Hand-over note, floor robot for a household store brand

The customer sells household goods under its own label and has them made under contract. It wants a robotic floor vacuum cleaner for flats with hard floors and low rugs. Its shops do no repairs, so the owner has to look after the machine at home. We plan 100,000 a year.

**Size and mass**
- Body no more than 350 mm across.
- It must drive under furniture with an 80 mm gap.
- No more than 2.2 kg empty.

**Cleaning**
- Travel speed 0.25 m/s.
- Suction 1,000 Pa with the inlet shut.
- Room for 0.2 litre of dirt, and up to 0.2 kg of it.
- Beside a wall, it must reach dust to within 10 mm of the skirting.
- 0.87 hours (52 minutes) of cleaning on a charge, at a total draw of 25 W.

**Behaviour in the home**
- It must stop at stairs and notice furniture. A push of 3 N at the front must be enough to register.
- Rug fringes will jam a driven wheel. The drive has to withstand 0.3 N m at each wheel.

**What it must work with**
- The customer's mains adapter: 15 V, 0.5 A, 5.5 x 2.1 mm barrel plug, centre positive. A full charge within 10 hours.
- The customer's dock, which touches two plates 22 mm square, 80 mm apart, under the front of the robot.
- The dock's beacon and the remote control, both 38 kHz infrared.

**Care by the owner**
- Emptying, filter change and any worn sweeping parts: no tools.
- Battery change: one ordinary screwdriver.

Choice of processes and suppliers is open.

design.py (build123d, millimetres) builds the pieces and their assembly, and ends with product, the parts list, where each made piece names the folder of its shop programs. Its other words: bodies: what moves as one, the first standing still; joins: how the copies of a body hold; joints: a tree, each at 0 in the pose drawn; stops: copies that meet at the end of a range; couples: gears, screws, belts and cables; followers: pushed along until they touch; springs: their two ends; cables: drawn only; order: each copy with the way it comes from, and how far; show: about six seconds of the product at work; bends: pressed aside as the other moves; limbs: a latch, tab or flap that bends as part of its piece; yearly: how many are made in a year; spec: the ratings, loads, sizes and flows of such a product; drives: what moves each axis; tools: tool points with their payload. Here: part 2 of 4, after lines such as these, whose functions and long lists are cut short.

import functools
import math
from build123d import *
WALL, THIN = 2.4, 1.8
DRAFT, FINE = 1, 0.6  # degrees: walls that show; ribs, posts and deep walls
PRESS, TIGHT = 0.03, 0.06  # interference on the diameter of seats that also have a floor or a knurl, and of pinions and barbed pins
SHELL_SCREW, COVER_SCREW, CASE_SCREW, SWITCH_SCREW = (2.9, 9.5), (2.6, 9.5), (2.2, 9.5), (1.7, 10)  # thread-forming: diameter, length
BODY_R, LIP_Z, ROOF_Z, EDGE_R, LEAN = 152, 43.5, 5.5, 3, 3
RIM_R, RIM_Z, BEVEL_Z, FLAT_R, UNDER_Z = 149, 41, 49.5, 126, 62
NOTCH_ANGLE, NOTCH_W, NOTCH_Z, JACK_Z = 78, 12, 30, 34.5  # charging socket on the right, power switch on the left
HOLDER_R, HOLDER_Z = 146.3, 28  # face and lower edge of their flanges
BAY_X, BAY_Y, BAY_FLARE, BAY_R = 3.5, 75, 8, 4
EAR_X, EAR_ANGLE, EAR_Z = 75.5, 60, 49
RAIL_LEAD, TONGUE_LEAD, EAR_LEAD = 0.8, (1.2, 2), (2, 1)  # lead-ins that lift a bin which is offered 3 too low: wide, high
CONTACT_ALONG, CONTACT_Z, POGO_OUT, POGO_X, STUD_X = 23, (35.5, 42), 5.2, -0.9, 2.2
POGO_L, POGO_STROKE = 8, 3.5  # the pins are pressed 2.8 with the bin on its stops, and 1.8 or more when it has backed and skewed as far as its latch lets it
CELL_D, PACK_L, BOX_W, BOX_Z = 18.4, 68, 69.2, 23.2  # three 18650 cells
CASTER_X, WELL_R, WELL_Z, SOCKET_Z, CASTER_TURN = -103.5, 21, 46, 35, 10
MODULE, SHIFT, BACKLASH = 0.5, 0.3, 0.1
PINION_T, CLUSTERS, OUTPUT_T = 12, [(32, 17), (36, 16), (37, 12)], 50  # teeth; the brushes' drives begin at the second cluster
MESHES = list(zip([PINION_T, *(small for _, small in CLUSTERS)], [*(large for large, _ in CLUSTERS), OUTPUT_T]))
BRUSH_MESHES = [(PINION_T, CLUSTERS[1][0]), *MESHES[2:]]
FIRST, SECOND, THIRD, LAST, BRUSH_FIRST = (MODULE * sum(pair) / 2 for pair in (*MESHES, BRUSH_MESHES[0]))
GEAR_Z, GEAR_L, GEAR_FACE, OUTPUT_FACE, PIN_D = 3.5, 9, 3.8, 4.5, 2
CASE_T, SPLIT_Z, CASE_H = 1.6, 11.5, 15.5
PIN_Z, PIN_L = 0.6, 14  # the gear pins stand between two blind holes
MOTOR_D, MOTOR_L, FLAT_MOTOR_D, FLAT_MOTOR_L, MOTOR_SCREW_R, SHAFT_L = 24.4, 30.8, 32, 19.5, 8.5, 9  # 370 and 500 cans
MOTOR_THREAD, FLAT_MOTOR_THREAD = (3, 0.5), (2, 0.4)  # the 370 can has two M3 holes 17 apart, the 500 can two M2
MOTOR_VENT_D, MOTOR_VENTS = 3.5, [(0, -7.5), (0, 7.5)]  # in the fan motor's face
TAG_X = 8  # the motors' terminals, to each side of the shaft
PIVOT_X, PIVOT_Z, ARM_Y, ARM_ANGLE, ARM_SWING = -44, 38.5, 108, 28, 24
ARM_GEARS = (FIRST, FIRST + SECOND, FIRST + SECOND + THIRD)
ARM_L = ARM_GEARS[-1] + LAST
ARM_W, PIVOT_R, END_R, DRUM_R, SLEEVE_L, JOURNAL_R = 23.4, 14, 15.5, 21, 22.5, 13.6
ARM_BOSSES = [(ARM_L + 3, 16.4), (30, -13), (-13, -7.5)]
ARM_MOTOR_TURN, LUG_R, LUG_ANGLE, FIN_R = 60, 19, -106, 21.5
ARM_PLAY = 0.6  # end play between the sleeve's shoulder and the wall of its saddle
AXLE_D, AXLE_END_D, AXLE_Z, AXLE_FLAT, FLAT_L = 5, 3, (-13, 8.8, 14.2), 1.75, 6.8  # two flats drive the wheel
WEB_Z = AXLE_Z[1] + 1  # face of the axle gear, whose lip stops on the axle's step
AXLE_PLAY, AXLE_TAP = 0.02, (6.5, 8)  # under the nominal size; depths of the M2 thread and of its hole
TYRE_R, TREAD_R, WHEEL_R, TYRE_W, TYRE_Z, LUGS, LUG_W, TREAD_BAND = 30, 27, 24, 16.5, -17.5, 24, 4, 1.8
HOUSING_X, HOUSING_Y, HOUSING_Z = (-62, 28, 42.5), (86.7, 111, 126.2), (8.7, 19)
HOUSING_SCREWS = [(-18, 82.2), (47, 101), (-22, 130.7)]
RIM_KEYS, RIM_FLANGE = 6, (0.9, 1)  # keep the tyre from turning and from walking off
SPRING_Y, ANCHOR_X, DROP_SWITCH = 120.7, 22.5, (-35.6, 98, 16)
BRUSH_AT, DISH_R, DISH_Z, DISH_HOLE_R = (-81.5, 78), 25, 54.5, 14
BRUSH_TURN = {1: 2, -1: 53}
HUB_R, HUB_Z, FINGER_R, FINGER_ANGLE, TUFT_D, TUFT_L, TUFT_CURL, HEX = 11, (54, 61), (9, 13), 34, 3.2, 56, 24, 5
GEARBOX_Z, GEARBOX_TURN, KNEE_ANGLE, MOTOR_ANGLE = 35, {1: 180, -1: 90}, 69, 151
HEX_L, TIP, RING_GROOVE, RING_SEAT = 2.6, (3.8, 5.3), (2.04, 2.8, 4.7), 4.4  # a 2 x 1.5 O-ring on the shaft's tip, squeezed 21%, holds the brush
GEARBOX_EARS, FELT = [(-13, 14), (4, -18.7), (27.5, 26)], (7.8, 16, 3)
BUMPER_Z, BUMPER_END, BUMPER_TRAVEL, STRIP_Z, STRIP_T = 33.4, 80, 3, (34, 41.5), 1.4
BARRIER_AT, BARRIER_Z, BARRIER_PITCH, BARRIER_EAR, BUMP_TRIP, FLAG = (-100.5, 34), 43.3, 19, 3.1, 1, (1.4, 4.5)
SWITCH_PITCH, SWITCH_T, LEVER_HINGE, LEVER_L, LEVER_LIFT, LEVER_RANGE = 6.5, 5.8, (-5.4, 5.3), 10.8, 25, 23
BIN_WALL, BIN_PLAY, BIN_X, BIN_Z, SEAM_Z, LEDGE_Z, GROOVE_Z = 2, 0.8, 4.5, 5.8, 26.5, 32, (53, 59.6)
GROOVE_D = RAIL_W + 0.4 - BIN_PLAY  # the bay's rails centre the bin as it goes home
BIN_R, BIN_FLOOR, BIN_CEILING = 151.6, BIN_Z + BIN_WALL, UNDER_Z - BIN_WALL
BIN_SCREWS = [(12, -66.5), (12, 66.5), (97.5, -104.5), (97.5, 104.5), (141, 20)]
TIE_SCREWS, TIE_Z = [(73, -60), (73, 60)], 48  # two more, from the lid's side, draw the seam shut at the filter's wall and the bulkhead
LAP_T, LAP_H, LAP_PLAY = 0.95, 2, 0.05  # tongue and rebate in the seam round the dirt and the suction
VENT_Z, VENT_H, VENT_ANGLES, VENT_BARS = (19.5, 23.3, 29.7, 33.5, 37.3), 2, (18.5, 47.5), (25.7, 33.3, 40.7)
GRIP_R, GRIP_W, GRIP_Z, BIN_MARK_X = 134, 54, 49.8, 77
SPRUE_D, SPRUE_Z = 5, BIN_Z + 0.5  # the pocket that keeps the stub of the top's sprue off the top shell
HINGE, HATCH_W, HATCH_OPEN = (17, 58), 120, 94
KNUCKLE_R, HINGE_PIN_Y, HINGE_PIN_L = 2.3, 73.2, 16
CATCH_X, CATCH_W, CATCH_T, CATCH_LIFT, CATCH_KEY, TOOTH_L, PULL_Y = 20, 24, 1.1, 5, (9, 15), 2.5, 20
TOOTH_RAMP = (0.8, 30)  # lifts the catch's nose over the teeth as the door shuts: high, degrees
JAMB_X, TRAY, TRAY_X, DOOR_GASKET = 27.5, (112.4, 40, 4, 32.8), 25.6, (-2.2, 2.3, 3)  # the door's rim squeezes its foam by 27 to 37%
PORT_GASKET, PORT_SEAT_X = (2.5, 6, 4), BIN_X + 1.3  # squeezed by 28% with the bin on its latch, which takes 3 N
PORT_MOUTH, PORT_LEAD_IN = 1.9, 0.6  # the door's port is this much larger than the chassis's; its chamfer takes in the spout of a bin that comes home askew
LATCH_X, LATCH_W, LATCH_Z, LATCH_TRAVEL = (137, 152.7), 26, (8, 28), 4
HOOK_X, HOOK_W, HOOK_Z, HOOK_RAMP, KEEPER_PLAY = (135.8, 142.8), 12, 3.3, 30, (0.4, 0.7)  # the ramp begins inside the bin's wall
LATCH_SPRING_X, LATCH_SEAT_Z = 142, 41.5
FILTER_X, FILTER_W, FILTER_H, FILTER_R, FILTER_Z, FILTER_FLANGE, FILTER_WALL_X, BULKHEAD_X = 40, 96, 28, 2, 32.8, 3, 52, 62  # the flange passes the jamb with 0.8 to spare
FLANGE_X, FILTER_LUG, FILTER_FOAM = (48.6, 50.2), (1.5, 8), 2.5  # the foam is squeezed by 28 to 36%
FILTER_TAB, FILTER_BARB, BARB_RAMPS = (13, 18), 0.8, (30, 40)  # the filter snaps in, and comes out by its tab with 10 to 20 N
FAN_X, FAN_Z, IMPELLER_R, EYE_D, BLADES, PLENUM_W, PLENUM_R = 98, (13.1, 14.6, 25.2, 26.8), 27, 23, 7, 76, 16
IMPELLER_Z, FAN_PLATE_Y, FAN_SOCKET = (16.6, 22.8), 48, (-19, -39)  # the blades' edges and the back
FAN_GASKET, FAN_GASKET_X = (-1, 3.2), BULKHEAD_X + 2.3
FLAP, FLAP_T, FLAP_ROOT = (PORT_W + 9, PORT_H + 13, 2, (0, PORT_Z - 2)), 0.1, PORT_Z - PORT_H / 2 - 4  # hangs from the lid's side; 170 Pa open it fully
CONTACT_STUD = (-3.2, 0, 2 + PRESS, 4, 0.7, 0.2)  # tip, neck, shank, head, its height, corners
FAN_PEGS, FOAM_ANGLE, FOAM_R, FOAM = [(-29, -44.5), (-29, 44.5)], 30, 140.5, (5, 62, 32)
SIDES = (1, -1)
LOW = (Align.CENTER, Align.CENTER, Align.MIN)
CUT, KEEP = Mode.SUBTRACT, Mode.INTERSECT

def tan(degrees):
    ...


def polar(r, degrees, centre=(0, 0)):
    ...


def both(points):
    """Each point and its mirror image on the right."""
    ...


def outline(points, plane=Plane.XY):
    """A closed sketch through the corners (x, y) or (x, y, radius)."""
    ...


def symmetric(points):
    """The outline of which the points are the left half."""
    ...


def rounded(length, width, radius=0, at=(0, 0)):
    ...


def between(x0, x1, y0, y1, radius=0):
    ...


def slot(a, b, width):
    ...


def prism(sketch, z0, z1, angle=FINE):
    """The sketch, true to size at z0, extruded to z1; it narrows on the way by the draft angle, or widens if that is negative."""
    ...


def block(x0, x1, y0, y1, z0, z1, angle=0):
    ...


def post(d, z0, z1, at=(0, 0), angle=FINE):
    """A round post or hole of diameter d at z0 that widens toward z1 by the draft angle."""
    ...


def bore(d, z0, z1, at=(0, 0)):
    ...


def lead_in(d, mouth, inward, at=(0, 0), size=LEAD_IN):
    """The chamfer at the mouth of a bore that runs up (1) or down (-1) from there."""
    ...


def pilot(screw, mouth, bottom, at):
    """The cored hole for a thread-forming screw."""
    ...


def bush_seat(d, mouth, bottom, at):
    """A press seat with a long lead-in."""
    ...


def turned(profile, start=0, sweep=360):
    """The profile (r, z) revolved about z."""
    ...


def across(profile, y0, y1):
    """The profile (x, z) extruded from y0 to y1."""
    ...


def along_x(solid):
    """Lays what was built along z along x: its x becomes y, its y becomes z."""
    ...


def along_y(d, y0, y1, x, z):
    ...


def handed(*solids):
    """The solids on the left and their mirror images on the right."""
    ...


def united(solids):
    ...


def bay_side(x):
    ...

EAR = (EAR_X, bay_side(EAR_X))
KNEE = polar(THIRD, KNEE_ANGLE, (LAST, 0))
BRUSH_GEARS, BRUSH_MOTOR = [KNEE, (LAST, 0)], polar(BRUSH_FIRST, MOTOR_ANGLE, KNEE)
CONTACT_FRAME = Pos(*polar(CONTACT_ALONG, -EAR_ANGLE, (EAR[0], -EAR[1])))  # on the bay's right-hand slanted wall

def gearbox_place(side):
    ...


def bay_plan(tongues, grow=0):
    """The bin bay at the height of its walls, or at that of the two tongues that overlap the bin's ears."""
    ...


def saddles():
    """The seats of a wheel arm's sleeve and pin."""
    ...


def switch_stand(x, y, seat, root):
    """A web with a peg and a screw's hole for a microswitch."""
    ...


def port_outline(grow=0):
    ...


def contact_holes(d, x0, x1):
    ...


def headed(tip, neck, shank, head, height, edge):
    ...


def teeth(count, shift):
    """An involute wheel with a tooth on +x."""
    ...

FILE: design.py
def cluster_gear(large, small):
    hub, rim = MODULE * small / 2 - 0.5, MODULE * large / 2 - 2.2
    with BuildPart() as gear:
        add([prism(teeth(large, -SHIFT), 0, GEAR_FACE, 0), prism(teeth(small, SHIFT), GEAR_FACE, GEAR_L, 0)])
        add(turned([(hub, 0), (rim, 0), (rim - 0.1, 2.2), (hub + 0.1, 2.2)]), mode=CUT)
        add([bore(PIN_D + 0.1, 0, GEAR_L), lead_in(PIN_D + 0.1, 0, 1), lead_in(PIN_D + 0.1, GEAR_L, -1)], mode=CUT)
    return gear.part


def make_first_gear():
    return cluster_gear(*CLUSTERS[0])


def make_second_gear():
    return cluster_gear(*CLUSTERS[1])


def make_third_gear():
    return cluster_gear(*CLUSTERS[2])


def make_axle_gear():
    top = GEAR_Z + GEAR_L
    low, end, seat = top - OUTPUT_FACE, CASE_T + 0.15, AXLE_D - 0.08
    with BuildPart() as gear:
        add([prism(teeth(OUTPUT_T, -SHIFT), low, top, 0), post(8.8, end, low)])
        add(post(20, WEB_Z, top), mode=CUT)
        add([bore(seat, end, AXLE_Z[1]), lead_in(seat, end, 1), bore(AXLE_END_D + 0.2, end, top)], mode=CUT)
    return gear.part


def hexagon(across_flats):
    with BuildSketch() as sketch:
        RegularPolygon(across_flats / 2, 6, major_radius=False)
    return sketch.sketch


def make_brush_gear():
    top, shoulder = GEAR_Z + OUTPUT_FACE, HUB_Z[0] - GEARBOX_Z - 0.5
    with BuildPart() as gear:
        add([prism(teeth(OUTPUT_T, -SHIFT), GEAR_Z, top, 0), post(7.7, shoulder, top)])
        add(turned([(4.2, top), (10.2, top), (10.1, GEAR_Z + 1.8), (4.3, GEAR_Z + 1.8)]), mode=CUT)
        add([prism(hexagon(HEX), shoulder, shoulder + HEX_L), Pos(0, 0, shoulder) * turned([(0, HEX_L), (TIP[0] / 2, HEX_L), (TIP[0] / 2, TIP[1], 0.2), (0, TIP[1])])])
        add(Pos(0, 0, shoulder) * (bore(2 * HEX, *RING_GROOVE[1:]) - bore(*RING_GROOVE)), mode=CUT)
        add([post(4, shoulder - 1.8, GEAR_Z), bore(2, shoulder - 2, shoulder + 1.6)], mode=CUT)
    return gear.part


# ---------------------------------------------------------------- wheel arms

def arm_body(inset, z0, z1, angle):
    """The arm from the pivot (origin) to the axle."""
    ends = [post(2 * (r - inset), z0, z1, (x, 0), -angle) for x, r in ((0, PIVOT_R), (ARM_L, END_R))]
    return united([block(0, ARM_L, inset - ARM_W / 2, ARM_W / 2 - inset, z0, z1, angle), *ends])


def motor_holes(at, turn, thread=MOTOR_THREAD):
    return [bore(6.1, -1, CASE_T + 1, at), *(bore(1.1 * thread[0], -1, CASE_T + 1, polar(MOTOR_SCREW_R, turn + a, at)) for a in (0, 180))]


def pin_seat(at):
    """The blind hole in a gear cover that finds the end of a gear pin."""
    mouth = GEAR_Z + GEAR_L + 0.15
    return bore(PIN_D + 0.04, mouth, PIN_Z + PIN_L + 0.2, at) + lead_in(PIN_D + 0.04, mouth, 1, at, 0.5)


@functools.cache
def make_right_gear_case():
    fin = Rot(0, 0, -90 - ARM_ANGLE) * block(PIVOT_R - 1, FIN_R, -1, 1, 0, -15, FINE)  # presses the drop switch
    shoulder = HOUSING_Y[0] + THIN + ARM_PLAY - ARM_Y
    with BuildPart() as case:
        add(arm_body(0, SPLIT_Z, 0, -FINE))
        add([post(6, SPLIT_Z, 0, p) for p in ARM_BOSSES])
        add(arm_body(CASE_T, SPLIT_Z, CASE_T, FINE), mode=CUT)
        add([bore(5, CASE_T, GEAR_Z - 0.15, (x, 0)) for x in ARM_GEARS])
        add(Pos(ARM_L, 0) * turned([(0, -5.8), (6, -5.8), (6.1, -1), (DRUM_R - 1.6, -1), (DRUM_R - 1.5, -5), (DRUM_R - 0.1, -5), (DRUM_R, 0.6, 1), (END_R - 1, 0.6), (END_R - 1, 0), (0, 0)]))  # hair guard and bush seat
        add([post(2 * PIVOT_R + 0.8, 0, shoulder, angle=-DRAFT), post(2 * JOURNAL_R, shoulder, -SLEEVE_L, angle=-DRAFT), fin])  # motor sleeve
        add(post(MOTOR_D + 0.1, 0, -SLEEVE_L - 1, angle=0.8), mode=CUT)
        add([bush_seat(9, -5.8, -0.8, (ARM_L, 0)), bore(AXLE_D + 0.6, -1, CASE_T + 1, (ARM_L, 0))], mode=CUT)
        add(motor_holes((0, 0), ARM_MOTOR_TURN) + [bore(PIN_D - PRESS, PIN_Z, GEAR_Z, (x, 0)) for x in ARM_GEARS], mode=CUT)
        add([pilot(CASE_SCREW, SPLIT_Z, 2, p) for p in ARM_BOSSES], mode=CUT)
    return case.part


def make_left_gear_case():
    with BuildPart() as case:
        add(make_right_gear_case())
        mirror(about=Plane.XZ, mode=Mode.REPLACE)
    return case.part


@functools.cache
def make_right_gear_cover():
    lug, inner = polar(LUG_R, LUG_ANGLE), CASE_H - CASE_T
    with BuildPart() as cover:
        add(arm_body(0, SPLIT_Z, CASE_H, DRAFT))
        fillet(cover.faces().sort_by(Axis.Z)[-1].edges(), 0.8)
        add([post(6, SPLIT_Z, CASE_H, p, -DRAFT) for p in ARM_BOSSES])
        add(prism(slot(polar(PIVOT_R - 2, LUG_ANGLE), lug, 6), SPLIT_Z, inner, 0))  # eye for the spring
        add(arm_body(CASE_T, SPLIT_Z, inner, DRAFT), mode=CUT)
        add([bore(5, GEAR_Z + GEAR_L + 0.15, inner, (x, 0)) for x in ARM_GEARS])
        add([post(9, WEB_Z + 0.3, inner, (ARM_L, 0), DRAFT), bore(7.4, SPLIT_Z, CASE_H + 0.7), bore(1.2, CASE_H, CASE_H + 0.25, (ARM_L, 0))])  # the last is a pip over the axle
        add([pin_seat((x, 0)) for x in ARM_GEARS] + [bush_seat(6, WEB_Z + 0.3, CASE_H - 1, (ARM_L, 0)), bore(4 - PRESS, 9, 18), bore(2, 9, 18, lug)], mode=CUT)
        add([post(d, z, CASE_H, p, 1.5) for p in ARM_BOSSES for d, z in ((2.4, SPLIT_Z), (4.3, CASE_H - 1.8))], mode=CUT)
    return cover.part


def make_left_gear_cover():
    with BuildPart() as cover:
        add(make_right_gear_cover())
        mirror(about=Plane.XZ, mode=Mode.REPLACE)
    return cover.part


def make_axle():
    low, step, high = AXLE_Z
    r, end = (AXLE_D - AXLE_PLAY) / 2, (AXLE_END_D - AXLE_PLAY) / 2
    with BuildPart() as axle:
        add(turned([(0, low), (r - 0.3, low), (r, low + 0.3), (r, step - 0.3), (r - 0.3, step), (end, step), (end, high - 0.3), (end - 0.3, high), (0, high)]))
        with PolarLocations(0, 2):
            add(block(AXLE_FLAT, 4, -3, 3, low, low + FLAT_L), mode=CUT)
        add([bore(2, low, low + AXLE_TAP[0]), bore(1.6, low, low + AXLE_TAP[1])], mode=CUT)
    return axle.part


def make_wheel():
    low, seat = TYRE_Z + 0.5, AXLE_Z[0]
    high, r = TYRE_Z + TYRE_W - 0.5, WHEEL_R
    with BuildPart() as wheel:
        add(turned([(0, seat - 1.5), (6, seat - 1.5), (6.8, low, 0.5), (r + RIM_FLANGE[0], low, 0.4), (r + RIM_FLANGE[0], low + RIM_FLANGE[1]), (r + 0.1, low + RIM_FLANGE[1]), (r - 0.08, high), (r - 1.5, high), (r - 1.7, low + THIN), (8.2, low + THIN), (7.4, seat), (4.4, seat), (4.3, seat + FLAT_L - 0.2), (0, seat + FLAT_L - 0.2)]))
        with PolarLocations(0, 6):
            add(block(7.5, r - 1, -0.6, 0.6, low + 1, low + 4.7))
        with PolarLocations(0, RIM_KEYS):
            add(block(r - 0.6, r + 0.8, -0.7, 0.7, low + RIM_FLANGE[1], high - 2, FINE))
        flat = AXLE_FLAT - PRESS  # the screw draws the tapered socket tight on the flats
        add([post(AXLE_D, seat, 0) & block(-flat, flat, -3, 3, seat, 0, -FINE), bore(2.2, low, 0)], mode=CUT)
    return wheel.part


def make_tyre():
    half, band, seat = TYRE_W / 2, TREAD_BAND / 2, WHEEL_R - 0.6  # stretched by 2.5% on its rim
    with BuildPart() as tyre:
        add(turned([(seat + 0.08, -half), (TREAD_R, -half), (TREAD_R, -band), (TREAD_R + 1.6, -band), (TREAD_R + 1.6, band), (TREAD_R, band), (TREAD_R, half), (seat - 0.08, half)]))
        lug = outline([(TREAD_R - 0.4, -LUG_W / 2 - 0.6), (TYRE_R - 0.06, -LUG_W / 2), (TYRE_R - 0.06, LUG_W / 2), (TREAD_R - 0.4, LUG_W / 2 + 0.6)])
        for side in SIDES:
            with PolarLocations(0, LUGS, start_angle=90 / LUGS * (1 + side)):
                add(prism(lug, side * band, side * half))
        add(bore(2 * (seat + RIM_FLANGE[0]), -half, 0.5 + RIM_FLANGE[1] - half), mode=CUT)
        with PolarLocations(0, RIM_KEYS):
            add(block(seat - 1, seat + 0.88, -0.8, 0.8, -half, half - 2.3, FINE), mode=CUT)
    return tyre.part


def housing_body(inset=0):
    (front, step, rear), (inner, middle, outer), (deep, shallow) = HOUSING_X, HOUSING_Y, HOUSING_Z
    arch = across([(front - 1 + inset, PIVOT_Z + 1), (front - 1 + inset, deep + inset, 16 - inset), (rear + 1 - inset, deep + inset, 24 - inset), (rear + 1 - inset, PIVOT_Z + 1)], 80, 130)
    return united([prism(between(front + inset, rear - inset, inner + inset, middle - inset, 3 - inset), PIVOT_Z, deep + inset) & arch, prism(between(front + inset, step - inset, inner + 9, outer - inset, 3 - inset), PIVOT_Z, shallow + inset)])


@functools.cache
def make_left_wheel_housing():
    (deep, shallow), (x, y, z) = HOUSING_Z, DROP_SWITCH
    axle = polar(ARM_L, ARM_ANGLE - ARM_SWING, (PIVOT_X, PIVOT_Z))
    inward = [(0, 7), (-7, 0), (0, -7)]
    with BuildPart() as housing:
        add(housing_body())
        add([prism(slot(p, (p[0] + dx, p[1] + dy), 7.4), PIVOT_Z, PIVOT_Z - 2, 0) for p, (dx, dy) in zip(HOUSING_SCREWS, inward)])
        add(block(PIVOT_X - 4, PIVOT_X + 4, HOUSING_Y[2] - 1, HOUSING_Y[2] + 1.6, PIVOT_Z, PIVOT_Z - 5, FINE))
        add(housing_body(THIN), mode=CUT)
        add(block(axle[0] - 5, axle[0] + 5, ARM_Y + 3.5, ARM_Y + 5, axle[1] - END_R - 0.08, shallow + 1, -FINE))  # the arm's stop under load
        add(switch_stand(x, y, z, deep + 1))
        add(saddles() + [bore(3.2, 30, 40, p) for p in HOUSING_SCREWS], mode=CUT)
        add(prism(between(PIVOT_X - 9, ANCHOR_X - 2.5, SPRING_Y - 3.3, SPRING_Y + 3.3, 1), shallow - 1, shallow + THIN + 0.1, 0), mode=CUT)  # the spring lies in this slot
        add([bore(2, shallow - 1, shallow + 3, (ANCHOR_X, SPRING_Y)), block(x + 9, x + 16, HOUSING_Y[0] - 1, HOUSING_Y[0] + 4, z + 1, deep - 1, -FINE)], mode=CUT)
    return housing.part


def make_right_wheel_housing():
    with BuildPart() as housing:
        add(make_left_wheel_housing())
        mirror(about=Plane.XZ, mode=Mode.REPLACE)
    return housing.part


# ---------------------------------------------------------------- side brushes

def gearbox_plan(inset=0):
    """A belt drawn round the brush's gear, the two clusters and the motor."""
    rounds = [((0, 0), 15 - inset), ((LAST, 0), 11.5 - inset), (KNEE, 11.5 - inset), (BRUSH_MOTOR, 13 - inset)]
    normals = [math.degrees(math.atan2(b[1] - a[1], b[0] - a[0]) - math.acos((r - s) / math.dist(a, b))) for (a, r), (b, s) in zip(rounds, rounds[1:] + rounds[:1])]
    with BuildSketch() as plan:
        with BuildLine():
            for k, (centre, r) in enumerate(rounds):
                CenterArc(centre, r, normals[k - 1], (normals[k] - normals[k - 1]) % 360)
                after, s = rounds[(k + 1) % 4]
                Line(polar(r, normals[k], centre), polar(s, normals[k], after))
        make_face()
    return plan.sketch


def make_brush_case():
    top = CASE_H - CASE_T
    with BuildPart() as case:
        add(prism(gearbox_plan(), top, 0, -FINE))
        add([prism(slot(p, (p[0] + (10 - p[0]) / 4, p[1] + (8 - p[1]) / 4), 6.6), 0, THIN, 0) for p in GEARBOX_EARS])
        add(prism(gearbox_plan(CASE_T - 0.2), top, CASE_T), mode=CUT)
        add([bore(5, CASE_T, GEAR_Z - 0.15, p) for p in BRUSH_GEARS] + [bore(7, CASE_T, GEAR_Z - 0.15), post(4, GEAR_Z + 3, CASE_T)])
        add(motor_holes(BRUSH_MOTOR, MOTOR_ANGLE - 90, FLAT_MOTOR_THREAD) + [bore(PIN_D - PRESS, PIN_Z, GEAR_Z, p) for p in BRUSH_GEARS], mode=CUT)
        add([bore(2.9, -1, 3, p) for p in GEARBOX_EARS] + [bore(2, -1, GEAR_Z + 1.5)], mode=CUT)
    return case.part


def make_brush_lid():
    low, dish = CASE_H - CASE_T, DISH_Z - WALL - GEARBOX_Z
    with BuildPart() as lid:
        add(prism(gearbox_plan(), low, CASE_H, 0))
        lip = gearbox_plan(CASE_T - 0.22)
        add(prism(lip, low, low - 0.6, 0) + prism(lip, low - 0.6, low - 1.1, 30) - prism(gearbox_plan(CASE_T + 0.9), low, low - 2, 0))
        add([bore(5, GEAR_Z + GEAR_L + 0.15, low, p) for p in BRUSH_GEARS] + [post(11, GEAR_Z + OUTPUT_FACE + 0.2, low)])
        add(turned([(DISH_HOLE_R - 1.4, CASE_H), (DISH_HOLE_R + 0.8, CASE_H), (DISH_HOLE_R + 0.8, dish), (DISH_HOLE_R - 0.1, dish), (DISH_HOLE_R - 0.2, dish + 1.4), (DISH_HOLE_R - 1.3, dish + 1.4)]))  # spigot in the dish
        add([pin_seat(p) for p in BRUSH_GEARS] + [post(7.9, CASE_H, GEAR_Z)], mode=CUT)
    return lid.part


def make_felt_washer():
    with BuildPart() as felt:
        add(make_ring(*FELT))
    return felt.part


def make_brush_hub():
    low, high = HUB_Z
    with BuildPart() as hub:
        add(turned([(0, low - 0.5), (8.2, low - 0.5), (8.2, low + 1), (4.8, low + 1), (4.7, high - 1.2, 0.5), (0, high - 1.2)]))
        with PolarLocations(0, 3, start_angle=60):
            add(block(4, 7.6, -0.7, 0.7, low, low + 3.8))  # keys in the spider
        add([prism(hexagon(HEX + 0.1), low - 0.5, low - 0.4 + HEX_L), bore(RING_SEAT, low, low - 0.4 + TIP[1])], mode=CUT)
    return hub.part


FINGER = Plane((FINGER_R[0], 0, 58), x_dir=(0, 1, 0), z_dir=(polar(1, FINGER_ANGLE)[0], 0, polar(1, FINGER_ANGLE)[1]))  # z runs along an arm


def make_brush_spider():
    low, high = HUB_Z
    with BuildPart() as spider:
        add(turned([(0, low), (HUB_R, low), (HUB_R - 0.2, high, 2.5), (4, high), (3.8, high + 0.4), (0, high + 0.4)]))
        with PolarLocations(0, 3):
            add(FINGER * prism(rounded(6, 4.8, 0.8), -1.5, FINGER_R[1], 0.8))
            add(FINGER * bore(TUFT_D, FINGER_R[1] - 7, FINGER_R[1] + 1), mode=CUT)
        add([make_brush_hub(), bore(8, low - 1, low + TIP[1])], mode=CUT)
    return spider.part


def make_tuft():
    places = [(0, 0), *(polar(0.62, 60 * k) for k in range(6)), *(polar(1.25, 30 * k + 15) for k in range(12))]
    with BuildPart() as tuft:
        add(bore(TUFT_D, -7, 0))
        bristles = []
        for k, (x, y) in enumerate(places):
            bend = Vector(10 * x, 7 * y - TUFT_CURL)  # degrees that the bristle turns through, and which way
            radius = (TUFT_L - k * 7 % 4) / math.radians(bend.length)
            about = Axis(Vector(x, y) + bend.normalized() * radius, Vector(0, 0, 1).cross(bend))
            bristles.append(Solid.revolve(Face(Wire.make_circle(0.28, Plane((x, y, 0)))), bend.length * (TUFT_L - k * 7 % 4) / TUFT_L, about))
        add(bristles)
    return tuft.part


# ---------------------------------------------------------------- bin

def bin_plan(tongues, inset=0):
    with BuildSketch() as plan:
        add(bay_plan(tongues, -BIN_PLAY - inset))
        add(between(BIN_X + inset, 2 * BODY_R, -BODY_R, BODY_R), mode=KEEP)
    return plan.sketch


def bin_base_body(inset=0):
    wall, rim = BIN_R - inset, RIM_R - inset
    profile = turned([(0, SEAM_Z), (wall, SEAM_Z), (wall - 0.17, LIP_Z - inset, 1.2 if not inset else 0), (rim + 0.1, LIP_Z - inset), (rim, BEVEL_Z - inset / 2), (FLAT_R - inset / 3, UNDER_Z - inset), (0, UNDER_Z - inset)], -90, 180)
    return united([prism(bin_plan(False, inset), SEAM_Z, EAR_Z - inset), prism(bin_plan(True, inset), SEAM_Z, UNDER_Z + 1)]) & profile


def bin_top_body(inset=0):
    return prism(bin_plan(False, inset), SEAM_Z, BIN_Z + inset) & post(2 * (BIN_R - inset), SEAM_Z, 0, angle=-LEAN)


def side_strip(depth, x0, x1, z0, z1, angle=0):
    """A strip along the bin's left side, from outside to that depth."""
    edge = BIN_PLAY + depth
    return prism(outline([(x0, bay_side(x0) - edge), (x1, bay_side(x1) - edge), (x1, bay_side(x1) + 1), (x0, bay_side(x0) + 1)]), z0, z1, angle)


def grip_recess(grow=0):
    with BuildSketch() as plan:
        add(between(100, 170, -GRIP_W / 2 - grow, GRIP_W / 2 + grow))
        Circle(GRIP_R - grow, mode=CUT)
        fillet(plan.vertices().group_by(Axis.X)[0], 4 + grow)
    return prism(plan.sketch, GRIP_Z - grow, UNDER_Z + 1, -3)


def bin_recesses(grow=0):
    """The finger recess, the well over the latch's spring, and the screw wells."""
    wells = [post(5.3 + 1.5 * grow, SEAM_Z + BIN_WALL - grow, UNDER_Z + 1, p, 0.5) for p in BIN_SCREWS]
    return [grip_recess(grow), post(9 + 1.5 * grow, LATCH_SEAT_Z + BIN_WALL - grow, GRIP_Z + 1, (LATCH_SPRING_X, 0)), *wells]


def vents(rows):
    """The exhaust slots on the left; they open straight to the rear."""
    y0, y1 = (polar(BIN_R, a)[1] for a in VENT_ANGLES)
    return [along_x(prism(slot((y0 + VENT_H / 2, z), (y1 - VENT_H / 2, z), VENT_H), 90, BIN_R, 0)) - bore(2 * (BIN_R - BIN_WALL - 0.8), 0, 50) for z in rows]


def vent_bars(z0, z1):
    inner, outer, bars = BIN_R - BIN_WALL - 1.2, BIN_R - 1.4, []
    for y in (polar(BIN_R, a)[1] for a in VENT_BARS):
        corners = [(inner, y - 1.1), (outer, y - 1.1), (outer, y + 1.1), (inner, y + 1.1)]
        bars.append(prism(outline([(math.sqrt(r ** 2 - side ** 2), side) for r, side in corners]), z0, z1, -FINE))
    return bars


def filter_outline(grow=0):
    return rounded(FILTER_W + 2 * grow, FILTER_H + 2 * grow, max(FILTER_R + grow, 0.5), (0, FILTER_Z))


def tray_outline(grow=0):
    """The middle of the rim with which the door shuts the dirt chamber."""
    width, height, radius, z = TRAY
    return rounded(width + 2 * grow, height + 2 * grow, radius + grow, (0, z))


def partitions(far):
    """The door's jamb, the filter's wall and the bulkhead behind it, from the seam to one half's floor."""
    jamb, wall, bulkhead = (block(x, x + BIN_WALL, -100, 100, SEAM_Z, far, -FINE) for x in (JAMB_X, FILTER_WALL_X, BULKHEAD_X))

    def opening(width, height, z):
        return block(0, 100, -width / 2, width / 2, z + math.copysign(height / 2, far - SEAM_Z), 2 * SEAM_Z - far, -FINE)

    return [jamb - opening(TRAY[0] + 2 * DOOR_GASKET[0], TRAY[1] + 2 * DOOR_GASKET[0], TRAY[3]), wall - opening(FILTER_W, FILTER_H, FILTER_Z), bulkhead]


def lap(play=0):
    """The top's tongue along the partitions and the walls between them; with play, the base's rebate for it."""
    inner, top = BIN_WALL - LAP_T - play, SEAM_Z + LAP_H + 4 * play
    with BuildSketch() as plan:
        add(bin_plan(False, inner))
        add(bin_plan(False, BIN_WALL + 2 * play), mode=CUT)
        for x, half in ((JAMB_X, TRAY[0] / 2 + DOOR_GASKET[0]), (FILTER_WALL_X, FILTER_W / 2), (BULKHEAD_X, PLENUM_W / 2)):
            start = 0 if play else half + 0.3
            add([between(x + inner, x + BIN_WALL + 2 * play, side * start, side * 100) for side in SIDES])
        add(bin_plan(False, inner), mode=KEEP)
        add(between(JAMB_X + inner, BULKHEAD_X + BIN_WALL + 2 * play, -100, 100), mode=KEEP)
    return [prism(face, SEAM_Z, top, 0) for face in plan.sketch.faces()]


def filter_finger():
    """Springs aside as the filter's lug is pushed or pulled past its two ramps."""
    x, y, (entry, hold) = FLANGE_X[0] - 0.06, FILTER_W / 2 + FILTER_FLANGE + FILTER_LUG[0], BARB_RAMPS
    root, crest, tip = x + 0.3 / tan(hold), x - FILTER_BARB / tan(hold), y - FILTER_BARB
    nose = crest - 0.6 - 1.5 / tan(entry)
    return prism(outline([(root, y + 0.3), (crest, tip), (crest - 0.6, tip), (nose, tip + 1.5), (nose, y + 2.7), (root, y + 2.7)]), FILTER_Z - FILTER_LUG[1] / 2, BIN_CEILING + 1, -FINE)


def hinge_holes(d, y0, y1):
    return handed(along_y(d, y0, y1, *HINGE))


def tie_wells(grow=0):
    return [post(5.3 + 1.5 * grow, TIE_Z - BIN_WALL + grow, BIN_Z if grow else 0, p, 0.5) for p in TIE_SCREWS]


def ear_lead():
    """The chamfer on the front edge of the left ear."""
    wide, high = EAR_LEAD
    face = BIN_PLAY + (EAR_Z - SEAM_Z) * tan(FINE)
    wedge = across([(face - wide, EAR_Z - 2 * high), (face + wide, EAR_Z), (face - wide, EAR_Z)], 2, 45)
    return Location((*EAR, 0), (0, 0, EAR_ANGLE - 90)) * wedge - prism(bay_plan(True), EAR_Z - 3, EAR_Z + 1, 0)


def doorway(far):
    """The opening for the door in one half's front wall."""
    half = HATCH_W / 2 + 0.3
    return block(0, BIN_X + BIN_WALL + 0.5, -half, half, UNDER_Z + 1 if far > SEAM_Z else BIN_FLOOR, SEAM_Z, -0.5)


def latch_window(far):
    half = LATCH_W / 2 + 0.2
    return block(BIN_R - 5, BIN_R + 1, -half, half, LATCH_Z[1] + LATCH_TRAVEL if far > SEAM_Z else LATCH_Z[0], SEAM_Z, -FINE)


def stud_holes():
    return contact_holes(CONTACT_STUD[3] + 0.4, -2, STUD_X) + contact_holes(2, STUD_X, STUD_X + 2.6)

def make_bin_base():
    (hinge_x, hinge_z), half = HINGE, HATCH_W / 2 + 0.3
    with BuildPart() as base:
        add(bin_base_body())
        add(bin_base_body(BIN_WALL), mode=CUT)
        inner = [*bin_recesses(BIN_WALL), *partitions(UNDER_Z), *handed(side_strip(5, BIN_X, EAR_X, GROOVE_Z[0] - BIN_WALL, UNDER_Z, -FINE))]
        inner += handed(block(hinge_x - KNUCKLE_R, hinge_x + KNUCKLE_R, half, BAY_Y - 2, hinge_z - KNUCKLE_R, UNDER_Z, -FINE), filter_finger())  # seats of the door's pins
        inner += [post(5.6, TIE_Z, UNDER_Z, p) for p in TIE_SCREWS]
        inner += [post(MOTOR_D + 7.4, 52, UNDER_Z, (FAN_X, 0)) - post(MOTOR_D + 4.2, UNDER_Z, 51, (FAN_X, 0)) - block(FAN_X - 7, FAN_X + 7, -20, 0, UNDER_Z, 51, -FINE)]  # socket of the motor's collar
        inner += [post(3.4, LATCH_SEAT_Z - 3, LATCH_SEAT_Z + 1, (LATCH_SPRING_X, 0)) + post(3.4, LATCH_SEAT_Z - 3, LATCH_SEAT_Z - 5.5, (LATCH_SPRING_X, 0), -25)]  # its point finds the latch's spring
        inner += [Rot(0, 0, 8) * block(145, RIM_R, -2.8, 2.8, LIP_Z - BIN_WALL, UNDER_Z, -FINE)]  # ties the rear screw's well to the rim
        inner += [CONTACT_FRAME * block(0, STUD_X + THIN, -2.8, 2.8, CONTACT_Z[0] - 3, EAR_Z, -FINE)]  # backs the contact studs
        add([feature & bin_base_body(BIN_WALL / 2) for feature in inner])
        add(bin_recesses(), mode=CUT)
        add(handed(side_strip(0.55, 0, EAR_X - 0.5, LEDGE_Z, UNDER_Z + 1, -FINE), side_strip(GROOVE_D, 0, EAR_X - 2, *GROOVE_Z)), mode=CUT)
        add([doorway(UNDER_Z), block(0, hinge_x + 4.3, -half, half, BIN_CEILING - 0.1, UNDER_Z + 1), latch_window(UNDER_Z)], mode=CUT)
        add(handed(*vents(VENT_Z[2:])), mode=CUT)
        add(handed(*vent_bars(SEAM_Z, LIP_Z - 1)))
        add([bore(2.9, SEAM_Z - 1, SEAM_Z + 3, p) for p in BIN_SCREWS] + stud_holes() + hinge_holes(PIN_D - PRESS, half - 1, BAY_Y), mode=CUT)
        add([pilot(COVER_SCREW, TIE_Z, BIN_CEILING - 1, p) for p in TIE_SCREWS] + lap(LAP_PLAY) + handed(ear_lead()), mode=CUT)
        add(bore(5, UNDER_Z - 0.4, UNDER_Z + 1, (BIN_MARK_X, 0)), mode=CUT)
    return base.part


def plenum_plan(grow=0):
    return symmetric([(BULKHEAD_X + 1, PLENUM_W / 2 + grow), (FAN_X + PLENUM_R + grow, PLENUM_W / 2 + grow, PLENUM_R + grow)])


def make_bin_top():
    half, seat = HATCH_W / 2 + 0.3, FAN_Z[0] - 1.3
    with BuildPart() as top:
        add(bin_top_body())
        add(bin_top_body(BIN_WALL), mode=CUT)
        # inside: partitions, posts, the channel under the fan, guides of the latch and of the foams
        inner = [*partitions(BIN_Z), *(post(5.6, SEAM_Z, BIN_Z, p) for p in BIN_SCREWS)]
        inner += [prism(plenum_plan(2), seat, BIN_Z, -FINE), *(post(3, FAN_Z[1] + 1, BIN_Z, (FAN_X + x, y)) for x, y in FAN_PEGS)]
        inner += handed(block(LATCH_X[0] - 0.5, BIN_R, LATCH_W / 2 + 1.6, LATCH_W / 2 + 3, SEAM_Z, BIN_Z, -FINE), block(LATCH_X[0] - 1.8, LATCH_X[0] - 0.4, 9, LATCH_W / 2 + 3, SEAM_Z, BIN_Z, -FINE))
        inner += [block(x - 1.4, x + 1.4, LATCH_W / 2 + 2, y, SEAM_Z, BIN_Z, -FINE) for x, y in BIN_SCREWS[-1:]]  # ties the rear post to the latch's guide
        inner += handed(*(Rot(0, 0, FOAM_ANGLE) * block(FOAM_R - FOAM[0] / 2 - 1.5, FOAM_R - FOAM[0] / 2 - 0.2, y - 3, y + 3, SEAM_Z, BIN_Z, -FINE) for y in (-22, 22)))
        add([feature & bin_top_body(BIN_WALL / 2) for feature in inner])
        add([prism(plenum_plan(), BIN_FLOOR, FAN_Z[0], -FINE), block(BULKHEAD_X - 1, BULKHEAD_X + 3, -PLENUM_W / 2, PLENUM_W / 2, BIN_FLOOR, SEAM_Z + 1, -FINE)], mode=CUT)
        add(lap() + tie_wells(BIN_WALL))
        add(tie_wells() + [bore(2.9, SEAM_Z, TIE_Z, p) for p in TIE_SCREWS], mode=CUT)
        add([doorway(BIN_Z), latch_window(BIN_Z)], mode=CUT)
        add(handed(block(BIN_X + BIN_WALL, BIN_X + BIN_WALL + 1.5, PULL_Y + 1, half - 0.5, BIN_FLOOR, BIN_FLOOR + 2.5)))  # sill against which the door shuts
        add(block(HOOK_X[0] - 0.2, HOOK_X[1] + 0.2, -HOOK_W / 2 - 0.3, HOOK_W / 2 + 0.3, 0, BIN_FLOOR + 1), mode=CUT)
        # a finger's way to the door's key and tabs, with two short teeth for its catch
        tooth, side, key = CATCH_X - 0.3, CATCH_W / 2 + 0.5, CATCH_KEY[1] / 2 + 0.5
        notch = [(0, PULL_Y + 0.5), (tooth - TOOTH_L - 5, PULL_Y + 0.5), (tooth - TOOTH_L, side), (tooth - TOOTH_L, key), (tooth, key), (tooth, side), (CATCH_X + 5.5, side)]
        add(prism(symmetric(notch), 0, BIN_FLOOR + 1, 0), mode=CUT)
        front, (high, slope) = tooth - TOOTH_L, TOOTH_RAMP
        add(across([(front, BIN_FLOOR - high), (front + high / tan(slope), BIN_FLOOR), (front, BIN_FLOOR)], -side, side), mode=CUT)
        add(handed(*vents(VENT_Z[:2])), mode=CUT)
        add(handed(*vent_bars(SEAM_Z, BIN_Z + 1)))
        add([pilot(COVER_SCREW, SEAM_Z, SEAM_Z - 12, p) for p in BIN_SCREWS], mode=CUT)
        add(post(SPRUE_D, SPRUE_Z, BIN_Z - 1, (BIN_MARK_X, 0), DRAFT), mode=CUT)
    return top.part


def make_bin_door():
    (hinge_x, hinge_z), half, back = HINGE, HATCH_W / 2, BIN_X + BIN_WALL
    low, reach, ear = BIN_FLOOR + 0.3, UNDER_Z - hinge_z, KNUCKLE_R

    def drafted(y0, y1):
        return along_x(block(y0, y1, 0, UNDER_Z + 1, BIN_X, CATCH_X + 5, 0.5))

    with BuildPart() as door:
        add(across([(BIN_X, low), (back, low), (back, BIN_CEILING), (hinge_x + reach - 0.5, BIN_CEILING + 0.15), (hinge_x + reach - 0.5, UNDER_Z - 0.15, 1.5), (BIN_X, UNDER_Z, 0.6)], -half, half) & drafted(-half, half))
        add(handed(across([(back - 1, hinge_z - 3), (hinge_x + ear, hinge_z - ear, 2), (hinge_x + ear, BIN_CEILING + 0.5), (back - 1, BIN_CEILING + 0.5)], half - 3, half) & drafted(half - WALL, half)))
        add(hinge_holes(PIN_D + 0.2, half - 4, half + 1), mode=CUT)
        # the tray whose rim meets the jamb's foam, and the port with the seat of its foam
        add(along_x(prism(tray_outline(0.9), back, TRAY_X) - prism(tray_outline(-0.7), TRAY_X, back)))
        add(along_x(prism(port_outline(PORT_GASKET[1] + 2.1), back, PORT_SEAT_X + BIN_WALL, DRAFT)))
        add([along_x(prism(port_outline(PORT_GASKET[1] + 0.3), PORT_SEAT_X, 0, -DRAFT)), along_x(prism(port_outline(PORT_MOUTH), 0, PORT_SEAT_X + 3, 0))], mode=CUT)
        add(along_x(prism(port_outline(PORT_MOUTH + PORT_LEAD_IN), PORT_SEAT_X, PORT_SEAT_X + PORT_LEAD_IN, 45)), mode=CUT)
        # the catch springs behind two teeth of the bin's top; a fingertip presses its flush key, and pulls on the tabs beside it
        barb = [(CATCH_X, low - 0.15), (CATCH_X, BIN_FLOOR - 0.8), (CATCH_X + 1, BIN_FLOOR - 0.8), (CATCH_X + 4, low + 0.2), (CATCH_X + 4, low + CATCH_T - 0.2)]
        add(across([(back - 1, low), *barb, (back - 1, low + CATCH_T)], -CATCH_W, CATCH_W) & drafted(-CATCH_W / 2, CATCH_W / 2))
        key = between(-CATCH_KEY[1] / 2, CATCH_KEY[1] / 2, BIN_Z + 0.1, low + 0.5)
        add([along_x(prism(key, CATCH_X, end, DRAFT)) for end in (CATCH_X + 4 - CATCH_KEY[0], CATCH_X + 4)])
        add(handed(block(BIN_X, back, CATCH_W / 2 + 0.5, PULL_Y, BIN_Z + 0.1, low + 1)))
    return door.part


def make_door_gasket():
    inner, outer, thick = DOOR_GASKET
    with BuildPart() as gasket:
        add(prism(tray_outline(outer), 0, thick, 0) - prism(tray_outline(inner), 0, thick, 0))
    return gasket.part


def make_inlet_flap():
    with BuildPart() as flap:
        add(prism(rounded(*FLAP), 0, FLAP_T, 0))
    return flap.part


def make_latch():
    (back, face), (low, high), half, waist = LATCH_X, LATCH_Z, LATCH_W / 2, LATCH_SPRING_X
    middle, flange = (low + high) / 2, BIN_R - BIN_WALL - 1.9
    with BuildPart() as latch:
        add([along_x(prism(rounded(LATCH_W, high - low, 1, (0, middle)), waist, end)) for end in (face, back)])
        add(along_x(prism(rounded(LATCH_W - 3.4, high - low - 3.4, 0.5, (0, middle)), face, back + THIN)), mode=CUT)
        add(along_x(prism(rounded(LATCH_W - 3.4, 8, 0, (0, low)), face, HOOK_X[1] + 1.2)), mode=CUT)  # the pocket is open toward the lid
        add(handed(along_x(prism(between(half - 1, half + 1.4, low + 0.5, high - 0.5), waist, flange, 0.5))))  # wings behind the wall
        add(post(3.7, high - 1, high + 3, (waist, 0), -3))  # keeps the spring upright
        foot = HOOK_Z + (waist - HOOK_X[0]) * tan(HOOK_RAMP)
        hook = across([(HOOK_X[0], low + 0.9), (HOOK_X[0], foot), (waist, HOOK_Z), (HOOK_X[1], HOOK_Z), (HOOK_X[1], low + 0.9)], -HOOK_W / 2, HOOK_W / 2)
        add(hook & along_x(block(-HOOK_W / 2, HOOK_W / 2, 0, high, HOOK_X[1], HOOK_X[0], FINE)) - along_x(block(-3.4, 3.4, 0, low + 0.1, waist - 1, HOOK_X[0] - 1, -FINE)))  # cored out between two cheeks
    return latch.part


def make_filter_frame():
    """Built along z, which is the bin's x."""
    (front, flange), end = FLANGE_X, FILTER_WALL_X + BIN_WALL
    with BuildPart() as frame:
        add([prism(filter_outline(-0.2), flange, end), prism(filter_outline(), flange, FILTER_X), prism(filter_outline(FILTER_FLANGE), flange, front, 0)])
        add(prism(rounded(FILTER_W + 2 * (FILTER_FLANGE + FILTER_LUG[0]), FILTER_LUG[1], 0.5, (0, FILTER_Z)), flange, front, 0))
        add(prism(filter_outline(-1.5), end, FILTER_X + 1.4), mode=CUT)
        with GridLocations(23, 12, 4, 2):
            add(prism(rounded(21, 10, 1, (0, FILTER_Z)), FILTER_X - 1, FILTER_X + 2, 0), mode=CUT)
        add(prism(rounded(THIN, FILTER_TAB[1], 0.5, (0, FILTER_Z)), FILTER_X, FILTER_X - FILTER_TAB[0]))  # the tab to pull it by
    return frame.part


def make_filter_gasket():
    with BuildPart() as gasket:
        add(prism(filter_outline(FILTER_FLANGE), 0, FILTER_FOAM, 0) - prism(filter_outline(), 0, FILTER_FOAM, 0))
    return gasket.part


def make_exhaust_foam():
    with BuildPart() as foam:
        add(prism(rounded(*FOAM[1:], 1), 0, FOAM[0], 0))
    return foam.part


def volute(grow=0, mouth=-24):
    """Three arcs of growing radius and a straight outlet."""
    r, lift, back = IMPELLER_R + 2.5 + grow, 2.5, 8
    with BuildSketch() as plan:
        with BuildLine():
            first = CenterArc((0, 0), r, 145, 125)
            CenterArc((0, lift), r + lift, 270, 90)
            last = CenterArc((-back, lift), r + lift + back, 0, 90)
            Polyline(last @ 1, (mouth, (last @ 1).Y), (mouth, (first @ 0).Y + 3), first @ 0)
        make_face()
    return plan.sketch


def make_fan_housing():
    _, low, roof, top = FAN_Z
    with BuildPart() as housing:
        add(prism(volute(1.6), low, top, DRAFT))
        add(prism(volute(0, -27), low, roof, DRAFT), mode=CUT)
        add(bore(MOTOR_D + 3, top, top + 2.5) - bore(MOTOR_D + 0.3, top, top + 3))
        add([Pos(0, 0, roof) * hole for hole in motor_holes((0, 0), 0)], mode=CUT)
        add([bore(MOTOR_VENT_D, roof, top, p) for p in MOTOR_VENTS], mode=CUT)  # the low pressure behind the impeller draws cooling air through the motor
    return housing.part


def make_fan_plate():
    low, high = FAN_Z[:2]
    front = BULKHEAD_X - FAN_X
    with BuildPart() as plate:
        with BuildSketch(Plane.XY.offset(low)):
            add([volute(3), between(front + BIN_WALL + 0.3, 0, -FAN_PLATE_Y, FAN_PLATE_Y, 3), between(front, 0, -PLENUM_W / 2, PLENUM_W / 2), Pos(-FAN_X, 0) * plenum_plan(3.5) & between(front + 5, 50, -50, 50)])
            Circle(EYE_D / 2 + 1.8, mode=CUT)
            with Locations(*FAN_PEGS):
                Circle(1.65, mode=CUT)
        extrude(amount=high - low)
        # the upright closes the gap in the bulkhead: its tongue goes into the base's rebate, and two strips lap the gap's edges
        half, rear = PLENUM_W / 2, front + BIN_WALL
        add([block(front, rear, -half, half, high, SEAM_Z, FINE), block(rear - LAP_T - 0.1, rear - 0.15, 0.2 - half, half - 0.2, SEAM_Z, SEAM_Z + LAP_H, FINE)])
        add(handed(block(rear + 0.3, rear + 1.7, half - 3, half + 3, high, SEAM_Z - 0.2, FINE), block(rear - 1, rear + 1, half - 2.6, half - 0.4, high, SEAM_Z - 0.2, FINE)))
        add(prism(volute(2.8), high, high + 1, 0) - prism(volute(1.7, -27), high, high + 1, 0) - block(-40, -20, -50, 50, high, high + 2))  # locates the housing
    return plate.part


def make_fan_gasket():
    with BuildPart() as gasket:
        add(prism(plenum_plan(FAN_GASKET[1]), 0, 2, 0))
        add([prism(plenum_plan(FAN_GASKET[0]), 0, 2, 0), block(0, FAN_GASKET_X, -50, 50, 0, 2)], mode=CUT)
    return gasket.part


def make_impeller():
    edge, back = IMPELLER_Z
    with BuildSketch() as blade:
        with BuildLine():
            path = ThreePointArc(polar(EYE_D / 2 + 0.8, 0), polar(19.5, -27), polar(IMPELLER_R - 0.8, -56))
        SlotArc(path, 1.3)
    with BuildPart() as impeller:
        add(turned([(0, edge), (2.4, edge), (3, back - 1.2, 1.5), (IMPELLER_R, back - 1.2), (IMPELLER_R, back), (0, back)]))
        with PolarLocations(0, BLADES):
            add(prism(blade.sketch, back - 1.2, edge, DRAFT))
        add([bore(PIN_D - PRESS, FAN_Z[3] - SHAFT_L, back), lead_in(PIN_D - PRESS, back, -1)], mode=CUT)  # pressed on until the shaft meets the end of the bore
    return impeller.part


def make_impeller_shroud():
    edge, r = IMPELLER_Z[0], EYE_D / 2
    with BuildPart() as shroud:
        add(turned([(r, FAN_Z[0] + 0.3), (r + 1.2, FAN_Z[0] + 0.3), (r + 1.2, edge - 1.2), (IMPELLER_R + 1.2, edge - 1.2), (IMPELLER_R + 1.2, edge + 0.5), (IMPELLER_R, edge + 0.5), (IMPELLER_R, edge), (r, edge, 0.7)]))
    return shroud.part


def make_motor_collar():
    end, r = FAN_Z[3] + MOTOR_L, MOTOR_D / 2
    with BuildPart() as collar:
        add(turned([(r - 0.05, end - 6), (r + 2.2, end - 6), (r + 2.15, BIN_CEILING + 0.2), (r - 2.2, BIN_CEILING + 0.2), (r - 2.2, end), (r - 0.05, end)]))
        add(block(-7, 7, -20, 0, end, BIN_CEILING + 1), mode=CUT)  # way of the leads
    return collar.part


def make_contact_stud():
    with BuildPart() as stud:
        add(headed(*CONTACT_STUD))
    return stud.part


# ---------------------------------------------------------------- bought parts

def pan_screw(d, length, head, high, point):
    """A pan head screw with a cross recess; it bears on z = 0."""
    r, tip = d / 2, 0.8 * d if point else 0.12 * d
    with BuildPart() as screw:
        add(turned([(0, -length), (r * (0.2 if point else 0.76), -length), (r, tip - length), (r, 0), (head / 2, 0), (head / 2, high, 0.5 * high), (0, high)]))
        with PolarLocations(0, 2, angular_range=180):
            add(across([(-0.3 * head, high), (0, 0.3 * high), (0.3 * head, high)], -0.1 * d, 0.1 * d), mode=CUT)
    return screw.part


def make_tapping_screw(d, length):
    return pan_screw(d, length, 1.9 * d, 0.83 * d, True)


def make_m2_screw(length):
    return pan_screw(2, length, 4, 1.6, False)


def make_motor_screw():
    """ISO 7380 M3 x 4: its low head passes under the first gear and over the impeller."""
    with BuildPart() as screw:
        add(turned([(0, -4), (1.15, -4), (1.5, -3.65), (1.5, 0), (2.85, 0), (2.85, 1.65, 1.3), (0, 1.65)]))
        add(prism(hexagon(2), 0.6, 2, 0), mode=CUT)
    return screw.part


def make_pin(d, length, knurl=0):
    with BuildPart() as pin:
        Cylinder(d / 2, length, align=LOW)
        chamfer(pin.edges().filter_by(GeomType.CIRCLE), d / 10)
        if knurl:
            add(bore(d + TIGHT, 0.5, 0.5 + knurl))
    return pin.part


def make_o_ring(inner, cord):
    with BuildPart() as ring:
        Torus((inner + cord) / 2, cord / 2)
    return ring.part


def make_ring(inner, outer, length, edge=0):
    with BuildPart() as ring:
        Cylinder(outer / 2, length, align=LOW)
        Hole(inner / 2)
        if edge:
            chamfer(ring.edges().filter_by(GeomType.CIRCLE), edge)
    return ring.part


def make_spring(name):
    wire, outer, _, _, fitted = SPRINGS[name]
    return make_ring(outer - 2 * wire, outer, fitted)


def make_clip():
    with BuildPart() as clip:
        add(make_ring(3.2, 7, 0.6))
        add(block(0, 4, -1.35, 1.35, 0, 1), mode=CUT)
    return clip.part


def make_motor(d, length, thread, vented=False):
    """A can motor: its face is z = 0 and its shaft points to +z."""
    with BuildPart() as motor:
        add(turned([(0, -length - 1.2), (3, -length - 1.2), (3, -length), (d / 2 - 0.5, -length), (d / 2 - 0.5, 0.6 - length), (d / 2, 0.6 - length), (d / 2, 0, 0.9), (3, 0), (3, 1.2), (0, 1.2)]))
        add([block(x - 0.2, x + 0.2, -1.2, 1.2, -length, -length - (2 if vented else 2.5)) for x in (-TAG_X, TAG_X)])
        add([bore(2.04, -length - 2, 2), *(bore(thread[0], -3, 0, (x, 0)) for x in (-MOTOR_SCREW_R, MOTOR_SCREW_R))], mode=CUT)
        if vented:
            add([bore(MOTOR_VENT_D, 7 - length, 0, p) for p in MOTOR_VENTS] + handed(block(-2.5, 2.5, MOTOR_VENTS[1][1], d, 7 - length, 10 - length)), mode=CUT)
    return motor.part


def make_motor_shaft(tail):
    with BuildPart() as shaft:
        add(bore(2, -tail, SHAFT_L))
        chamfer(shaft.edges().filter_by(GeomType.CIRCLE), 0.2)
    return shaft.part


def make_encoder():
    """The Hall board that is soldered on the wheel motor's terminals."""
    low = -MOTOR_L - 2.4
    with BuildPart() as board:
        add(bore(23, low, low + 1) - bore(4, low, 0))
        add([block(-2, 2, 7.4, 9, low, low - 3), block(-6, 6, -9.6, -7.2, low, low - 4)])  # sensor and socket
        add([block(x - 0.2, x + 0.2, -1.2, 1.2, low, 0) for x in (-TAG_X, TAG_X)], mode=CUT)
    return board.part


def make_switch_case():
    with BuildPart() as case:
        add(block(-6.4, 6.4, -1.5, 5, 0, SWITCH_T))
        chamfer(case.edges().filter_by(Axis.Z), 0.4)
        add([block(x - 0.25, x + 0.25, -5, -1.5, 2.3, 3.5) for x in (-5.08, 0, 5.08)])
        add([bore(2, 0, SWITCH_T, (x, 0)) for x in (-SWITCH_PITCH / 2, SWITCH_PITCH / 2)], mode=CUT)
        add(bore(1.3, 1.2, 4.6, LEVER_HINGE), mode=CUT)  # groove of the lever
    return case.part


def make_switch_lever():
    """The lever at rest."""
    with BuildPart() as lever:
        with Locations(Location((*LEVER_HINGE, 0), (0, 0, LEVER_LIFT))):
            add([bore(1.2, 1.3, 4.5), block(0, LEVER_L, -0.15, 0.15, 1.3, 4.5)])
    return lever.part


def make_light_barrier():
    """It stands on z = 0, and its beam runs along y, 8.2 above that."""
    with BuildPart() as barrier:
        add([prism(slot((0, -9.1), (0, 9.1), 6.3), 0, BARRIER_EAR, 0), *handed(block(-3.15, 3.15, 1.55, 5.95, 0, 10.8))])
        add([block(x - 0.2, x + 0.2, y - 0.2, y + 0.2, -3, 0) for x, y in both([(-1.27, 3.8), (1.27, 3.8)])])
        add([bore(3.3, 0, BARRIER_EAR, p) for p in both([(0, BARRIER_PITCH / 2)])], mode=CUT)
    return barrier.part


def make_tact_body():
    with BuildPart() as body:
        add([block(-3, 3, -3, 3, 0, 3.5), *(block(-4.5, 4.5, y - 0.35, y + 0.35, 0, 0.3) for y in (-2.25, 2.25))])
        add(bore(3.6, 1.95, 4), mode=CUT)
    return body.part


def make_tact_button():
    with BuildPart() as button:
        add(bore(3.5, 2.2, 5))
    return button.part


def flanged_body(deep):
    return [block(-6, 6, HOLDER_Z - JACK_Z, JACK_Z - HOLDER_Z, 0, -2), block(-4.5, 4.5, -5, 5, -2, -deep), *(block(x - 0.2, x + 0.2, -8, -5, 3 - deep, 1 - deep) for x in (-2.5, 2.5))]


def make_charging_socket():
    """For a 5.5 x 2.1 barrel plug."""
    with BuildPart() as socket:
        add(flanged_body(12))
        add(bore(6.2, -9.5, 0), mode=CUT)
    return socket.part


def make_socket_pin():
    with BuildPart() as pin:
        add(turned([(0, -9.5), (1, -9.5), (1, -0.6, 0.9), (0, -0.6)]))
    return pin.part


def make_power_switch():
    with BuildPart() as switch:
        add(flanged_body(8))
        add(block(-3, 3, -1.55, 1.55, 0, -3), mode=CUT)
    return switch.part


def make_power_knob():
    with BuildPart() as knob:
        add(block(-1.5, 1.5, -1.5, 1.5, -3, 5))
    return knob.part


def make_pogo_barrel():
    with BuildPart() as barrel:
        add(turned([(0, -11), (0.5, -11), (0.5, -POGO_L), (1.5 + TIGHT / 2, -POGO_L), (1.5 + TIGHT / 2, -0.3), (1.03, -0.3), (1.03, -4 - POGO_STROKE), (0, -4 - POGO_STROKE)]))
    return barrel.part


def make_pogo_plunger():
    with BuildPart() as plunger:
        add(turned([(0, -4), (1, -4), (1, POGO_OUT, 0.9), (0, POGO_OUT)]))
    return plunger.part


def make_socket(pins):
    """JST PH, side entry: the pin row lies along y and the mouth faces +x."""
    half = pins + 0.95
    with BuildPart() as socket:
        add(block(-1.35, 6.25, -half, half, 0, 4.8))
        add([block(1, 7, 0.6 - half, half - 0.6, 0.6, 4.2), block(3, 7, -0.6, 0.6, 4, 5)], mode=CUT)  # pocket and keyway
    return socket.part


def make_battery_socket():
    """The same mouth in a housing for a panel: a flange, and two barbs that spring out behind the battery box's floor."""
    with BuildPart() as socket:
        add([make_socket(4), block(2.35, 3.35, -6.5, -4.9, 0, 4.8), block(2.35, 3.35, 4.9, 6.5, 0, 4.8)])
        add(handed(prism(outline([(-1.35, 4.9), (-0.1, 4.9), (-0.1, 5.4)]), 1.4, 3.4, 0)))
    return socket.part


def make_plug(pins):
    half = pins + 0.36
    with BuildPart() as plug:
        add([block(1, 6.25, -half, half, 0.59, 4.21), block(6.25, 8, -half - 0.5, half + 0.5, 0.2, 4.7), block(3.2, 6.5, -0.5, 0.5, 4, 4.7)])
    return plug.part


def make_battery():
    r = CELL_D / 2 + 0.2
    rise = CELL_D * math.sqrt(3) / 2
    with BuildPart() as pack:
        with BuildSketch(Plane.XZ):
            Polygon((0, r), (CELL_D / 2, r + rise), (-CELL_D / 2, r + rise), align=None)
            offset(amount=r)
        extrude(amount=PACK_L / 2, both=True)
    return pack.part


def make_filter():
    """Pleated paper in a card edge; built along z, which is the bin's x."""
    low, high, half, pleats = FILTER_X + 1.8, FILTER_WALL_X + 1, FILTER_W / 2 - 1.7, 24
    zigzag = [(-half + k * half / pleats, low + 1 if k % 2 else high) for k in range(2 * pleats + 1)]
    with BuildPart() as pack:
        add(prism(filter_outline(-1.66), low, high, 0) - prism(filter_outline(-2.3), low, high, 0))
        add(across([*zigzag, *[(x, z - 1) for x, z in reversed(zigzag)]], FILTER_Z - FILTER_H / 2 + 2, FILTER_Z + FILTER_H / 2 - 2))
    return pack.part


def make_mesh():
    with BuildPart() as mesh:
        add(prism(filter_outline(-1.7), 0, 0.3, 0))
    return mesh.part


# ---------------------------------------------------------------- places

def meshed(turn, own, other, toward):
    """The turn of a gear that lies in that direction from one with the given turn, so that their teeth mesh."""
    return toward + 180 + 180 / other - (turn - toward) * own / other


def at(point, z, turn=0, over=False):
    return Pos(*point[:2], z) * Rot(0, 0, turn) * Rot(180 if over else 0, 0, 0)


def radial(angle, r, z):
    """z points outward, y toward the underside."""
    return Rot(0, 0, angle) * Location(Plane.YZ.offset(r)) * Pos(0, z)


def spot(place, x=0, y=0, z=0):
    return [round(v, 3) for v in (place * Pos(x, y, z)).position]


def way(place, x=0, y=0, z=0):
    return [round(v, 5) for v in (place * Pos(x, y, z)).position - place.position]


NAMES = {1: "left", -1: "right"}
ARM = {s: Location(Plane((PIVOT_X, s * ARM_Y, PIVOT_Z), x_dir=(polar(1, ARM_ANGLE)[0], 0, polar(1, ARM_ANGLE)[1]), z_dir=(0, s, 0))) for s in SIDES}
ARM_TURNS = [meshed(0, *MESHES[0], 0)]
for pair in MESHES[1:]:
    ARM_TURNS.append(meshed(ARM_TURNS[-1], *pair, 0))
ENCODER = {s: ARM[s] * Rot(0, 0, 90 + s * (90 - ARM_MOTOR_TURN)) for s in SIDES}
GEARBOX = {s: gearbox_place(s) for s in SIDES}
BRUSH = {s: at((BRUSH_AT[0], s * BRUSH_AT[1]), 0, BRUSH_TURN[s]) for s in SIDES}


def brush_turns(side):
    """Output gear, third cluster, second cluster and pinion."""
    turns = [BRUSH_TURN[side] - GEARBOX_TURN[side]]
    for (small, large), toward in zip(reversed(BRUSH_MESHES), (0, KNEE_ANGLE, MOTOR_ANGLE)):
        turns.append(meshed(turns[-1], large, small, toward))
    return turns


CASTER = at((CASTER_X, 0), 0, CASTER_TURN)
BUMPER = Pos(-BUMPER_TRAVEL, 0)
